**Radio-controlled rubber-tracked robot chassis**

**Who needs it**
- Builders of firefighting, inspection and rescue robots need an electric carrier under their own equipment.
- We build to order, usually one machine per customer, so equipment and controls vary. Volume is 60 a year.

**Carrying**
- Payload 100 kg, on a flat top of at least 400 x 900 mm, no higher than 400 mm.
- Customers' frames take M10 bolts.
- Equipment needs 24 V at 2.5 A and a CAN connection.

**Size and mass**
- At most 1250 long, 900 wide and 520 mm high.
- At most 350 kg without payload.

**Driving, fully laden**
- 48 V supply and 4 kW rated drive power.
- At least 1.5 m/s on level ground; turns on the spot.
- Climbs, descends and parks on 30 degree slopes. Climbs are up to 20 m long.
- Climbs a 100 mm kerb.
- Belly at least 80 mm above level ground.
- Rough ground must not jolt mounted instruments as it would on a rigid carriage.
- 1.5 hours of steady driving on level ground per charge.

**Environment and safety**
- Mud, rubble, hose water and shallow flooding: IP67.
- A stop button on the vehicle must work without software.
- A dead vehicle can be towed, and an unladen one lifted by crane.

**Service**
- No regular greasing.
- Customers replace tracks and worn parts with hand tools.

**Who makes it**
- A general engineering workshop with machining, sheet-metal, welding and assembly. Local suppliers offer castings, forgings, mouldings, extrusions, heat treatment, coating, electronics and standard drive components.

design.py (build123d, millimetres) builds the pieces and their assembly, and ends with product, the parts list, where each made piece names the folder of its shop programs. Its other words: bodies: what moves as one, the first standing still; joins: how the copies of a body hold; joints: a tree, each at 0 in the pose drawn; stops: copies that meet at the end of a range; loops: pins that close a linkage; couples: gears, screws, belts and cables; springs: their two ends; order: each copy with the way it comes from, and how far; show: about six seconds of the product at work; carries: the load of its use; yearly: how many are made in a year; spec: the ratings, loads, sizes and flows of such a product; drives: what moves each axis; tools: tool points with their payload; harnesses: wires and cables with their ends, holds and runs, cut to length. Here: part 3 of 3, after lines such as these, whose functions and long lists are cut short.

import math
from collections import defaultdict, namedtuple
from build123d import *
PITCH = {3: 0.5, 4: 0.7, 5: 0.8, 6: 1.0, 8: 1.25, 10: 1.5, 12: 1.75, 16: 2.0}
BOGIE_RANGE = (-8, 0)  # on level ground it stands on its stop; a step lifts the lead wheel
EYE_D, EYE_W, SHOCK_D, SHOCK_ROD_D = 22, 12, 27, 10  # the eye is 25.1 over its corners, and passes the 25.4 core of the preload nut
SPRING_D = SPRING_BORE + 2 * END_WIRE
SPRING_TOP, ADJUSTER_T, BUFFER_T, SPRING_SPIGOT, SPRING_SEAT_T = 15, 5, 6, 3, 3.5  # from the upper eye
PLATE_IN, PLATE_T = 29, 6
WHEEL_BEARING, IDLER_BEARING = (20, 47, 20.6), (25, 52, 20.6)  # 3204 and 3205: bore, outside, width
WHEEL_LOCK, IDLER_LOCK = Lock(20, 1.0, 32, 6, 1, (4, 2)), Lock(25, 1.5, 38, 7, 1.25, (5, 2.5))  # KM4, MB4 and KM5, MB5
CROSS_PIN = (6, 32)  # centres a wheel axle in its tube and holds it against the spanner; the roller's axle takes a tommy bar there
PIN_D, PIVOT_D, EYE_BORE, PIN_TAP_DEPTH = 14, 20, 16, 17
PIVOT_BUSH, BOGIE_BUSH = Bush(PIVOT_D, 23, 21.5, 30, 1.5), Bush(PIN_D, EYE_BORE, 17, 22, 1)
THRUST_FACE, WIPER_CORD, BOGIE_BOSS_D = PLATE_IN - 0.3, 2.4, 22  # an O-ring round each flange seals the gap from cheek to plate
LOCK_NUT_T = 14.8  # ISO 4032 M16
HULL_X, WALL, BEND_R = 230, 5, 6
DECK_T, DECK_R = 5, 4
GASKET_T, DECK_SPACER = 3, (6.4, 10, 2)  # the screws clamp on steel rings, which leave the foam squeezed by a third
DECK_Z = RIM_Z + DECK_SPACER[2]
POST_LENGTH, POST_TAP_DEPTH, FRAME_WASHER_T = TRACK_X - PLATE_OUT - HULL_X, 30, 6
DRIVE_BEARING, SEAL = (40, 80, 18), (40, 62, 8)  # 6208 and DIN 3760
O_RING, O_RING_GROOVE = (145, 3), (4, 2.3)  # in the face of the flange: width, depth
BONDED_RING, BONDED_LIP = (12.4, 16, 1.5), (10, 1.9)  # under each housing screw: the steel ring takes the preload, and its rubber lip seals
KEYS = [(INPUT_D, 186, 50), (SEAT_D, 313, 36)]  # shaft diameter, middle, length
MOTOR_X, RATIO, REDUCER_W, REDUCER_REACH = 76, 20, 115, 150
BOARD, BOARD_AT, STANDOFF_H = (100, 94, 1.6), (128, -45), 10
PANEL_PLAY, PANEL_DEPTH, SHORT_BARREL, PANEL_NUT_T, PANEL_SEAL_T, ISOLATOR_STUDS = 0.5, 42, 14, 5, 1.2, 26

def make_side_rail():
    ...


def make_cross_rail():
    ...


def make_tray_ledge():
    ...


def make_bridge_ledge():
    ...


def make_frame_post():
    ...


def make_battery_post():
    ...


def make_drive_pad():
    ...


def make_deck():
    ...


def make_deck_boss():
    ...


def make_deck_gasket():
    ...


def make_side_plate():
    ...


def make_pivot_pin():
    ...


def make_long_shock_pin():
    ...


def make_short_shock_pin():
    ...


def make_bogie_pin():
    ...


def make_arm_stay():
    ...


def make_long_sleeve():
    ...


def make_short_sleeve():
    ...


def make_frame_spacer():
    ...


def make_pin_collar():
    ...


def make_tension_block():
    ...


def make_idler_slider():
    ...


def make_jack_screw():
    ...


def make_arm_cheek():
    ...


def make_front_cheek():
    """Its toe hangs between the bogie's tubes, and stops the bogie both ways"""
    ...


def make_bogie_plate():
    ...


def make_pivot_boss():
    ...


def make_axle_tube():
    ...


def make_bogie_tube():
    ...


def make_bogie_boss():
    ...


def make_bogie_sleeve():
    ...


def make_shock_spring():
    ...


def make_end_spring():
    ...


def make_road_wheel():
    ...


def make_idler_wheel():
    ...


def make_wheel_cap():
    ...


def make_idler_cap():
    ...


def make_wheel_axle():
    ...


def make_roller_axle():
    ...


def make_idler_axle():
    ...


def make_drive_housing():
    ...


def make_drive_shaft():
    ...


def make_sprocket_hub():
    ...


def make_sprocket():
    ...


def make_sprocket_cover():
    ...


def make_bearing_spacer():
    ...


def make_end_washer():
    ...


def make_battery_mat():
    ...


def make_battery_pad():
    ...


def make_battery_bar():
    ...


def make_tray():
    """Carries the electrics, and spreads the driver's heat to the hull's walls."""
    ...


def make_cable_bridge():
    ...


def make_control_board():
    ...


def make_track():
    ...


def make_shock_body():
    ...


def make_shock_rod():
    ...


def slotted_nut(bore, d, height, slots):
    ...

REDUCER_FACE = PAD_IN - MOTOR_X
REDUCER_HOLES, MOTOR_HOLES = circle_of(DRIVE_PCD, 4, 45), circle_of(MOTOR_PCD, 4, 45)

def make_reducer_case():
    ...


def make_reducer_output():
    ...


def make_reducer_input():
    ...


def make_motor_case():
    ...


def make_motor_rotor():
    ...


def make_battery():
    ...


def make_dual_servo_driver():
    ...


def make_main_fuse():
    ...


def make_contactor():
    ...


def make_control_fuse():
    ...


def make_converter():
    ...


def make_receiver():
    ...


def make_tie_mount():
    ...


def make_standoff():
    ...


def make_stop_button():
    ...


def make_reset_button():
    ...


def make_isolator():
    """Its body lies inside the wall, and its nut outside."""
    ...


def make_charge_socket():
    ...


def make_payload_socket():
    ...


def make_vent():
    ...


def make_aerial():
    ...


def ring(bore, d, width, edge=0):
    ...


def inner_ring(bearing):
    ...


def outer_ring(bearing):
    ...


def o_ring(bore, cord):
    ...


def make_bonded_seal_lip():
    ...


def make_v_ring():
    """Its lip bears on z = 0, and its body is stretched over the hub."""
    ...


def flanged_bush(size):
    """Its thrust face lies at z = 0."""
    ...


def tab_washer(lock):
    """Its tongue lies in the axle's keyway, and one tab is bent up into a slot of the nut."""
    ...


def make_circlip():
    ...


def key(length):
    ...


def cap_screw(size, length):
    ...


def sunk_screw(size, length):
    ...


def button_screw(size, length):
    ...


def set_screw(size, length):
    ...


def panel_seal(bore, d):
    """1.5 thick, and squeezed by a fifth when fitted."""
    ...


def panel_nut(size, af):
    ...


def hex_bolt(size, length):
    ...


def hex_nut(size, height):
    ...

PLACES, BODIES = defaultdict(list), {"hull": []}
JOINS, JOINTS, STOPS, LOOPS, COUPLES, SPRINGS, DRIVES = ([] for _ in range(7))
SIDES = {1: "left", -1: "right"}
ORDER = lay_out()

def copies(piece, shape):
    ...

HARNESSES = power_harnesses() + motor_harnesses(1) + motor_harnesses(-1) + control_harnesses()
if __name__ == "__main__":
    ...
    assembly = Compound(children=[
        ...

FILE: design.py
        *copies("Side rail", make_side_rail()),  # Side rail
        *copies("Cross rail", make_cross_rail()),  # Cross rail
        *copies("Tray ledge", make_tray_ledge()),  # Tray ledge
        *copies("Bridge ledge", make_bridge_ledge()),  # Bridge ledge
        *copies("Frame post", make_frame_post()),  # Frame post
        *copies("Battery post", make_battery_post()),  # Battery post
        *copies("Drive pad", make_drive_pad()),  # Drive pad
        *copies("Deck", make_deck()),  # Deck
        *copies("Deck boss", make_deck_boss()),  # Deck boss
        *copies("Deck gasket", make_deck_gasket()),  # Deck gasket
        *copies("Side plate", make_side_plate()),  # Side plate
        *copies("Frame spacer", make_frame_spacer()),  # Frame spacer
        *copies("Pivot pin", make_pivot_pin()),  # Pivot pin
        *copies("Long shock pin", make_long_shock_pin()),  # Long shock pin
        *copies("Short shock pin", make_short_shock_pin()),  # Short shock pin
        *copies("Bogie pin", make_bogie_pin()),  # Bogie pin
        *copies("Long sleeve", make_long_sleeve()),  # Long sleeve
        *copies("Short sleeve", make_short_sleeve()),  # Short sleeve
        *copies("Pin collar", make_pin_collar()),  # Pin collar
        *copies("Tension block", make_tension_block()),  # Tension block
        *copies("Idler slider", make_idler_slider()),  # Idler slider
        *copies("Jack screw", make_jack_screw()),  # Jack screw
        *copies("Arm cheek", make_arm_cheek()),  # Arm cheek
        *copies("Front cheek", make_front_cheek()),  # Front cheek
        *copies("Bogie plate", make_bogie_plate()),  # Bogie plate
        *copies("Pivot boss", make_pivot_boss()),  # Pivot boss
        *copies("Axle tube", make_axle_tube()),  # Axle tube
        *copies("Bogie tube", make_bogie_tube()),  # Bogie tube
        *copies("Arm stay", make_arm_stay()),  # Arm stay
        *copies("Bogie boss", make_bogie_boss()),  # Bogie boss
        *copies("Bogie sleeve", make_bogie_sleeve()),  # Bogie sleeve
        *copies("Shock spring", make_shock_spring()),  # Shock spring
        *copies("End spring", make_end_spring()),  # End spring
        *copies("Road wheel", make_road_wheel()),  # Road wheel
        *copies("Idler wheel", make_idler_wheel()),  # Idler wheel
        *copies("Wheel cap", make_wheel_cap()),  # Wheel cap
        *copies("Idler cap", make_idler_cap()),  # Idler cap
        *copies("Wheel axle", make_wheel_axle()),  # Wheel axle
        *copies("Roller axle", make_roller_axle()),  # Roller axle
        *copies("Idler axle", make_idler_axle()),  # Idler axle
        *copies("Drive housing", make_drive_housing()),  # Drive housing
        *copies("Bearing spacer", make_bearing_spacer()),  # Bearing spacer
        *copies("Drive shaft", make_drive_shaft()),  # Drive shaft
        *copies("Sprocket hub", make_sprocket_hub()),  # Sprocket hub
        *copies("Sprocket", make_sprocket()),  # Sprocket
        *copies("Sprocket cover", make_sprocket_cover()),  # Sprocket cover
        *copies("End washer", make_end_washer()),  # End washer
        *copies("Battery mat", make_battery_mat()),  # Battery mat
        *copies("Battery pad", make_battery_pad()),  # Battery pad
        *copies("Battery bar", make_battery_bar()),  # Battery bar
        *copies("Tray", make_tray()),  # Tray
        *copies("Cable bridge", make_cable_bridge()),  # Cable bridge
        *copies("Control board", make_control_board()),  # Control board
        *copies("Track", make_track()),  # Track
        *copies("Shock body", make_shock_body()),  # Shock body
        *copies("Shock rod", make_shock_rod()),  # Shock rod
        *copies("Shock buffer", ring(SHOCK_ROD_D, 24, BUFFER_T)),  # Shock buffer
        *copies("Preload nut", slotted_nut(SHOCK_D, SPRING_D, ADJUSTER_T, 6)),  # Preload nut
        *copies("Eye bush", ring(PIN_D, EYE_BORE, EYE_W, 0.3)),  # Eye bush
        *copies("Plate bush", ring(PIN_D, EYE_BORE, PLATE_T, 0.3)),  # Plate bush
        *copies("Pivot bush", flanged_bush(PIVOT_BUSH)),  # Pivot bush
        *copies("Bogie bush", flanged_bush(BOGIE_BUSH)),  # Bogie bush
        *copies("Pivot wiper", o_ring(PIVOT_BUSH.flange_d, WIPER_CORD)),  # Pivot wiper
        *copies("Bogie wiper", o_ring(BOGIE_BUSH.flange_d, WIPER_CORD)),  # Bogie wiper
        *copies("Wheel bearing inner", inner_ring(WHEEL_BEARING)),  # Wheel bearing inner
        *copies("Wheel bearing outer", outer_ring(WHEEL_BEARING)),  # Wheel bearing outer
        *copies("Idler bearing inner", inner_ring(IDLER_BEARING)),  # Idler bearing inner
        *copies("Idler bearing outer", outer_ring(IDLER_BEARING)),  # Idler bearing outer
        *copies("Drive bearing inner", inner_ring(DRIVE_BEARING)),  # Drive bearing inner
        *copies("Drive bearing outer", outer_ring(DRIVE_BEARING)),  # Drive bearing outer
        *copies("Shaft seal", ring(*SEAL, 0.6)),  # Shaft seal
        *copies("O-ring", o_ring(*O_RING)),  # O-ring
        *copies("V-ring", make_v_ring()),  # V-ring
        *copies("Circlip", make_circlip()),  # Circlip
        *copies("Input key", key(KEYS[0][2])),  # Input key
        *copies("Hub key", key(KEYS[1][2])),  # Hub key
        *copies("Reducer case", make_reducer_case()),  # Reducer case
        *copies("Reducer output", make_reducer_output()),  # Reducer output
        *copies("Reducer input", make_reducer_input()),  # Reducer input
        *copies("Motor case", make_motor_case()),  # Motor case
        *copies("Motor rotor", make_motor_rotor()),  # Motor rotor
        *copies("Battery", make_battery()),  # Battery
        *copies("Dual servo driver", make_dual_servo_driver()),  # Dual servo driver
        *copies("Main fuse", make_main_fuse()),  # Main fuse
        *copies("Contactor", make_contactor()),  # Contactor
        *copies("Control fuse", make_control_fuse()),  # Control fuse
        *copies("Converter", make_converter()),  # Converter
        *copies("Receiver", make_receiver()),  # Receiver
        *copies("Isolator", make_isolator()),  # Isolator
        *copies("Stop button", make_stop_button()),  # Stop button
        *copies("Reset button", make_reset_button()),  # Reset button
        *copies("Charge socket", make_charge_socket()),  # Charge socket
        *copies("Payload socket", make_payload_socket()),  # Payload socket
        *copies("Vent", make_vent()),  # Vent
        *copies("Aerial", make_aerial()),  # Aerial
        *copies("Standoff", make_standoff()),  # Standoff
        *copies("Wheel nut", slotted_nut(WHEEL_LOCK.thread, WHEEL_LOCK.d, WHEEL_LOCK.nut_t, 4)),  # Wheel nut
        *copies("Idler nut", slotted_nut(IDLER_LOCK.thread, IDLER_LOCK.d, IDLER_LOCK.nut_t, 4)),  # Idler nut
        *copies("Wheel tab washer", tab_washer(WHEEL_LOCK)),  # Wheel tab washer
        *copies("Idler tab washer", tab_washer(IDLER_LOCK)),  # Idler tab washer
        *copies("Axle pin", ring(3.6, *CROSS_PIN, 0.4)),  # Axle pin
        *copies("Keeper screw", set_screw(6, 20)),  # Keeper screw
        *copies("Panel nut M22", panel_nut(22, 27)),  # Panel nut M22
        *copies("Panel nut M12", panel_nut(12, 17)),  # Panel nut M12
        *copies("Panel seal 22", panel_seal(22, 30)),  # Panel seal 22
        *copies("Panel seal 12", panel_seal(12, 17)),  # Panel seal 12
        *copies("Aerial seal", panel_seal(12, 46)),  # Aerial seal
        *copies("Isolator seal", panel_seal(22, 46)),  # Isolator seal
        *copies("Deck spacer", ring(*DECK_SPACER)),  # Deck spacer
        *copies("Tie mount", make_tie_mount()),  # Tie mount
        *copies("Lock nut", hex_nut(16, LOCK_NUT_T)),  # Lock nut
        *copies("End bolt", hex_bolt(12, 30)),  # End bolt
        *copies("Frame bolt", cap_screw(12, 100)),  # Frame bolt
        *copies("Frame washer", ring(13, 30, FRAME_WASHER_T)),  # Frame washer
        *copies("Bonded seal ring", ring(*BONDED_RING)),  # Bonded seal ring
        *copies("Bonded seal lip", make_bonded_seal_lip()),  # Bonded seal lip
        *copies("Housing screw", cap_screw(10, 30)),  # Housing screw
        *copies("Sprocket screw", cap_screw(10, 30)),  # Sprocket screw
        *copies("Drive screw", cap_screw(8, 25)),  # Drive screw
        *copies("Reducer screw", cap_screw(8, 20)),  # Reducer screw
        *copies("Tray screw", cap_screw(6, 14)),  # Tray screw
        *copies("Unit screw", cap_screw(5, 14)),  # Unit screw
        *copies("Board screw", cap_screw(3, 6)),  # Board screw
        *copies("Block screw", button_screw(8, 20)),  # Block screw
        *copies("Stay screw", button_screw(6, 16)),  # Stay screw
        *copies("Collar screw", sunk_screw(8, 20)),  # Collar screw
        *copies("Deck screw", sunk_screw(6, 16)),  # Deck screw
        *copies("Cover screw", sunk_screw(5, 45)),  # Cover screw
        *copies("Cap screw", sunk_screw(4, 16)),  # Cap screw
    ])


def made(folder, material, finish):
    return {"folder": folder, "material": material, "finish": finish}


def standard(name, **more):
    return {"bought": name, **more}


def unit(name, grams, finish, **more):
    return {"bought": name, "grams": grams, "finish": finish, **more}


def thread(male, d, pitch, start, end):
    return {"male": male, "d": d, "pitch": pitch, "from": start, "to": end}


def nut_thread(lock):
    return [thread(False, lock.thread, lock.pitch, (0, 0, 0), (0, 0, lock.nut_t))]


def barrel(d, start, end):
    return [thread(True, d, 1.5, (0, 0, start), (0, 0, end))]


S235, S355, C45, CRMO = "mild steel S235", "structural steel S355", "steel C45", "alloy steel 42CrMo4"
ALUMINIUM, ACETAL, EPDM = "aluminium 6061-T6", "acetal (POM)", "rubber EPDM"
FOAM = "foam"  # closed-cell EPDM
BLACK, DECK_BLACK, YELLOW, RUBBER = "#1c1d20 paint", "#2a2a2e paint", "#f2c81c paint", "black rubber"
BLACKENED, ZINC, NICKEL = "blackened steel", "zinc steel", "nickel"
BONDED_SEAL = "self-centring bonded seal M10, 16 x 1.5"
SHOCK = "hydraulic shock absorber, 135 between eyes, stroke 36"
REDUCER = "right-angle planetary reducer, size 115, 20:1, 260 Nm, keyed hollow output 32, input with clamp hub"
MOTOR = "brushless servo motor 48 V 2 kW, 6.4 Nm at 3000 rpm, 3600 rpm at most, frame 130, with encoder and 24 V spring brake of 10 Nm with hand release"
REDUCER_THREADS = ([thread(False, 8, PITCH[8], (REDUCER_FACE, y, z), (REDUCER_FACE - 16, y, z)) for y, z in REDUCER_HOLES]
                   + [thread(False, 8, PITCH[8], (x, -REDUCER_REACH, z), (x, 18 - REDUCER_REACH, z)) for x, z in MOTOR_HOLES])
STANDOFF_THREADS = [thread(True, 3, PITCH[3], (0, 0, 0), (0, 0, -6)), thread(False, 3, PITCH[3], (0, 0, STANDOFF_H), (0, 0, STANDOFF_H - 7))]


def drive(left, right, seconds):
    return {"move": {"left sprocket": left, "right sprocket": right}, "seconds": seconds, "steady": True}


def over_bump(turned_to, raised):
    """Both tracks run on while the arms of one station ride over an obstacle."""
    step = drive(turned_to, turned_to, 0.6)
    step["move"] |= {f"{word} arm {k}": 14 * (k == raised) for word in SIDES.values() for k in (1, 2, 3, 4)}
    step["move"] |= {f"{word} bogie": BOGIE_RANGE[0] * (raised == 1) for word in SIDES.values()}
    return step


product = {
    "name": "Rubber-tracked robot chassis",
    "yearly": 60,
    "pieces": {
        "Hull floor": made("hull_floor", S235, BLACK),
        "Nose plate": made("nose_plate", S235, YELLOW),
        "Nose rail": made("nose_rail", S235, YELLOW),
        "Tail guard": made("tail_guard", S235, BLACK),
        "Hull side": made("hull_side", S235, BLACK),
        "Rib": made("rib", S235, BLACK),
        "Upright": made("upright", S235, BLACK),
        "Side rail": made("side_rail", S235, BLACK),
        "Cross rail": made("cross_rail", S235, BLACK),
        "Tray ledge": made("tray_ledge", S235, BLACK),
        "Bridge ledge": made("bridge_ledge", S235, BLACK),
        "Frame post": made("frame_post", S355, BLACK),
        "Battery post": made("battery_post", S235, BLACK),
        "Drive pad": made("drive_pad", S355, BLACKENED),
        "Deck": made("deck", S235, DECK_BLACK),
        "Deck boss": made("deck_boss", S355, DECK_BLACK),
        "Deck gasket": made("deck_gasket", FOAM, RUBBER),
        "Side plate": made("side_plate", S355, BLACK),
        "Frame spacer": made("frame_spacer", C45, BLACKENED),
        "Pivot pin": made("pivot_pin", CRMO, NICKEL),
        "Long shock pin": made("long_shock_pin", CRMO, NICKEL),
        "Short shock pin": made("short_shock_pin", CRMO, NICKEL),
        "Bogie pin": made("bogie_pin", CRMO, NICKEL),
        "Long sleeve": made("long_sleeve", ACETAL, "black plastic"),
        "Short sleeve": made("short_sleeve", ACETAL, "black plastic"),
        "Pin collar": made("pin_collar", C45, BLACKENED),
        "Tension block": made("tension_block", C45, ZINC),
        "Idler slider": made("idler_slider", C45, ZINC),
        "Jack screw": made("jack_screw", C45, ZINC),
        "Arm cheek": made("arm_cheek", S355, BLACK),
        "Front cheek": made("front_cheek", S355, BLACK),
        "Bogie plate": made("bogie_plate", S355, BLACK),
        "Pivot boss": made("pivot_boss", S355, BLACK),
        "Axle tube": made("axle_tube", S355, BLACK),
        "Bogie tube": made("bogie_tube", S355, BLACK),
        "Arm stay": made("arm_stay", C45, BLACKENED),
        "Bogie boss": made("bogie_boss", S355, BLACK),
        "Bogie sleeve": made("bogie_sleeve", ACETAL, "black plastic"),
        "Shock spring": made("shock_spring", "spring steel", BLACK),

        "End spring": made("end_spring", "spring steel", BLACK),
        "Road wheel": made("road_wheel", C45, BLACKENED),
        "Idler wheel": made("idler_wheel", C45, BLACKENED),
        "Wheel cap": made("wheel_cap", C45, BLACKENED),
        "Idler cap": made("idler_cap", C45, BLACKENED),
        "Wheel axle": made("wheel_axle", CRMO, BLACKENED),
        "Roller axle": made("roller_axle", CRMO, BLACKENED),
        "Idler axle": made("idler_axle", CRMO, BLACKENED),
        "Drive housing": made("drive_housing", C45, BLACKENED),
        "Bearing spacer": made("bearing_spacer", S355, BLACKENED),
        "Drive shaft": made("drive_shaft", CRMO, BLACKENED),
        "Sprocket hub": made("sprocket_hub", C45, BLACKENED),
        "Sprocket": made("sprocket", "wear steel 450 HB", BLACKENED),
        "Sprocket cover": made("sprocket_cover", ALUMINIUM, "#5c605e anodised"),
        "End washer": made("end_washer", C45, BLACKENED),
        "Battery mat": made("battery_mat", EPDM, RUBBER),
        "Battery pad": made("battery_pad", FOAM, RUBBER),
        "Battery bar": made("battery_bar", S235, BLACK),
        "Tray": made("tray", ALUMINIUM, "aluminium"),
        "Cable bridge": made("cable_bridge", S235, ZINC),
        "Control board": made("control_board", "FR4", "green plastic"),
        "Track": unit("rubber track 150 x 60 x 41 with steel links and cords", 13000, "#3a3c40 rubber", material="rubber NR"),
        "Shock body": unit(SHOCK, 170, BLACKENED, material="steel", threads=[thread(True, SHOCK_D, 1.5, (0, 0, SPRING_TOP - ADJUSTER_T), (0, 0, 35))]),
        "Shock rod": unit(SHOCK, 130, "chrome", material="steel"),
        "Shock buffer": unit(SHOCK, 5, RUBBER, material="rubber"),
        "Preload nut": unit("slotted spring seat nut M27x1.5", 35, ZINC, material="steel", threads=[thread(False, SHOCK_D, 1.5, (0, 0, 0), (0, 0, ADJUSTER_T))]),
        "Eye bush": unit("PTFE-lined plain bush ISO 3547 14 x 16 x 12", 4, "bronze", material="bronze"),
        "Plate bush": unit("PTFE-lined plain bush 14 x 16 x 6", 2, "bronze", material="bronze"),
        "Pivot bush": unit("PTFE-lined flanged plain bush ISO 3547 20 x 23 x 21.5", 21, "bronze", material="bronze"),
        "Bogie bush": unit("PTFE-lined flanged plain bush ISO 3547 14 x 16 x 17", 8, "bronze", material="bronze"),
        "Pivot wiper": standard("ORING 30x2.4"),
        "Bogie wiper": standard("ORING 22x2.4"),
        "Wheel bearing inner": unit("ball bearing 3204-2RS C3, double row, 20 x 47 x 20.6", 55, "steel"),
        "Wheel bearing outer": unit("ball bearing 3204-2RS C3, double row, 20 x 47 x 20.6", 105, "steel"),
        "Idler bearing inner": unit("ball bearing 3205-2RS C3, double row, 25 x 52 x 20.6", 65, "steel"),
        "Idler bearing outer": unit("ball bearing 3205-2RS C3, double row, 25 x 52 x 20.6", 115, "steel"),
        "Drive bearing inner": unit("ball bearing 6208-2RS C3, 40 x 80 x 18", 130, "steel"),
        "Drive bearing outer": unit("ball bearing 6208-2RS C3, 40 x 80 x 18", 240, "steel"),
        "Shaft seal": unit("double-lip shaft seal DIN 3760 AS 40 x 62 x 8", 25, RUBBER, material="rubber NBR"),
        "O-ring": standard("ORING 145x3"),
        "V-ring": unit("V-ring lip seal V-60A", 6, RUBBER, material="rubber FKM"),
        "Circlip": unit("circlip DIN 472 80 x 2.5", 22, BLACKENED, material="spring steel", flexible=True),
        "Input key": unit("parallel key DIN 6885 A 10 x 8 x 50", 30, "steel"),
        "Hub key": unit("parallel key DIN 6885 A 10 x 8 x 36", 21, "steel"),
        "Reducer case": unit(REDUCER, 8400, "aluminium", threads=REDUCER_THREADS),
        "Reducer output": unit(REDUCER, 1700, "steel"),
        "Reducer input": unit(REDUCER, 900, "steel"),
        "Motor case": unit(MOTOR, 7000, "black paint"),
        "Motor rotor": unit(MOTOR, 2500, "steel"),
        "Battery": unit("lithium iron phosphate battery pack 48 V 45 Ah with 200 A BMS protection, thermistor and a charge port fused at 15 A", 22000, "#2c5aa0 paint"),
        "Dual servo driver": unit("dual servo driver 48 V, 2 x 50 A, 2 x 100 A peak, with CAN, 24 V logic supply, enable input with quick stop, and two brake outputs", 1700, "aluminium"),
        "Main fuse": unit("ANL fuse 125 A 80 V in holder", 160, "black plastic"),
        "Contactor": unit("sealed DC contactor 200 A, coil 24 V 5 W", 430, "white plastic"),
        "Control fuse": unit("blade fuse 5 A 58 V in holder", 25, "black plastic"),
        "Converter": unit("DC/DC converter 48 V to 24 V 8 A, potted", 300, "aluminium"),
        "Receiver": unit("radio receiver 2.4 GHz, nine channels, SBUS, 5 V, with failsafe", 15, "black plastic"),
        "Isolator": unit("battery isolator switch 48 V 200 A IP67", 170, "red plastic", threads=barrel(22, -WALL, 7)),
        "Stop button": unit("latching emergency stop switch 22 mm, 24 V 6 A, IP67", 70, "red plastic", threads=barrel(22, 0, -PANEL_DEPTH)),
        "Reset button": unit("push button switch 22 mm with status lamp, 24 V, IP67", 45, "green plastic", threads=barrel(22, 0, -PANEL_DEPTH)),
        "Charge socket": unit("charge socket, two poles, 60 V 25 A, IP67, with cap", 40, "black plastic", threads=barrel(22, 0, -PANEL_DEPTH)),
        "Payload socket": unit("circular socket, four poles, 60 V 5 A, IP67, with cap", 35, "black plastic", threads=barrel(22, 0, -PANEL_DEPTH)),
        "Vent": unit("membrane vent 12 mm IP67", 5, "black plastic", threads=barrel(12, 0, -SHORT_BARREL)),
        "Aerial": unit("puck antenna 2.4 GHz IP67", 45, "black plastic", threads=barrel(12, 0, -SHORT_BARREL)),
        "Standoff": unit("hexagon standoff M3 x 10, male and female", 2, "brass", threads=STANDOFF_THREADS),
        "Wheel nut": unit("bearing lock nut KM4 M20x1", 20, "steel", threads=nut_thread(WHEEL_LOCK)),
        "Idler nut": unit("bearing lock nut KM5 M25x1.5", 28, "steel", threads=nut_thread(IDLER_LOCK)),
        "Wheel tab washer": unit("tab washer DIN 5406 MB4", 4, "steel"),
        "Idler tab washer": unit("tab washer DIN 5406 MB5", 6, "steel"),
        "Axle pin": unit("spring pin ISO 8752 6 x 32", 4, "steel", material="stainless steel"),
        "Keeper screw": standard("ISO4026 M6x20"),
        "Panel nut M22": unit("panel nut M22x1.5", 8, "brass", threads=[thread(False, 22, 1.5, (0, 0, 0), (0, 0, PANEL_NUT_T))]),
        "Panel nut M12": unit("panel nut M12x1.5", 5, "brass", threads=[thread(False, 12, 1.5, (0, 0, 0), (0, 0, PANEL_NUT_T))]),
        "Panel seal 22": unit("flat gasket 22 x 30 x 1.5", 1, RUBBER, material=EPDM),
        "Panel seal 12": unit("flat gasket 12 x 17 x 1.5", 1, RUBBER, material=EPDM),
        "Aerial seal": unit("flat gasket 12 x 46 x 1.5", 3, RUBBER, material=EPDM),
        "Isolator seal": unit("flat gasket 22 x 46 x 1.5", 2, RUBBER, material=EPDM),
        "Deck spacer": unit("spacer washer 6.4 x 10 x 2", 1, "steel", material="stainless steel"),
        "Tie mount": unit("self-adhesive cable tie mount 19 x 19", 1, "white plastic"),
        "Lock nut": standard("ISO4032 M16"),
        "End bolt": standard("ISO4017 M12x30"),
        "Frame bolt": standard("ISO4762 M12x100", finish=BLACKENED),
        "Frame washer": unit("heavy washer DIN 7349 13 x 30 x 6", 27, BLACKENED, material="steel"),
        "Bonded seal ring": unit(BONDED_SEAL, 1, ZINC, material="steel"),
        "Bonded seal lip": unit(BONDED_SEAL, 0.1, RUBBER, material="rubber NBR"),
        "Housing screw": standard("ISO4762 M10x30"),
        "Sprocket screw": standard("ISO4762 M10x30"),
        "Drive screw": standard("ISO4762 M8x25"),
        "Reducer screw": standard("ISO4762 M8x20"),
        "Tray screw": standard("ISO4762 M6x14"),
        "Unit screw": standard("ISO4762 M5x14"),
        "Board screw": standard("ISO4762 M3x6"),
        "Block screw": standard("ISO7380 M8x20", finish=ZINC),
        "Stay screw": standard("ISO7380 M6x16", finish=ZINC),
        "Collar screw": standard("ISO10642 M8x20", finish=ZINC),
        "Deck screw": standard("ISO10642 M6x16", finish=BLACKENED),
        "Cover screw": standard("ISO10642 M5x45"),
        "Cap screw": standard("ISO10642 M4x16", finish=BLACKENED),
    },
    "bodies": BODIES,
    "joins": JOINS,
    "joints": JOINTS,
    "stops": STOPS,
    "loops": LOOPS,
    "couples": COUPLES,
    "springs": SPRINGS,
    "drives": DRIVES,
    "harnesses": HARNESSES,
    "order": ORDER,
    "tools": [{"on": "Deck-1", "at": (0, 0, DECK_Z + DECK_T), "payload_kg": 100}],
    "carries": [{"on": ["Deck-1"], "newtons": 1000}],
    "show": [drive(180, 180, 1), *[over_bump(180 + 100 * k, k) for k in (1, 2, 3, 4, 5)], drive(1040, 320, 2)],
    "spec": {"size": [1100, 800, 460], "grams": 310000, "volts": 48, "watts": 4000, "ip": 67},
}
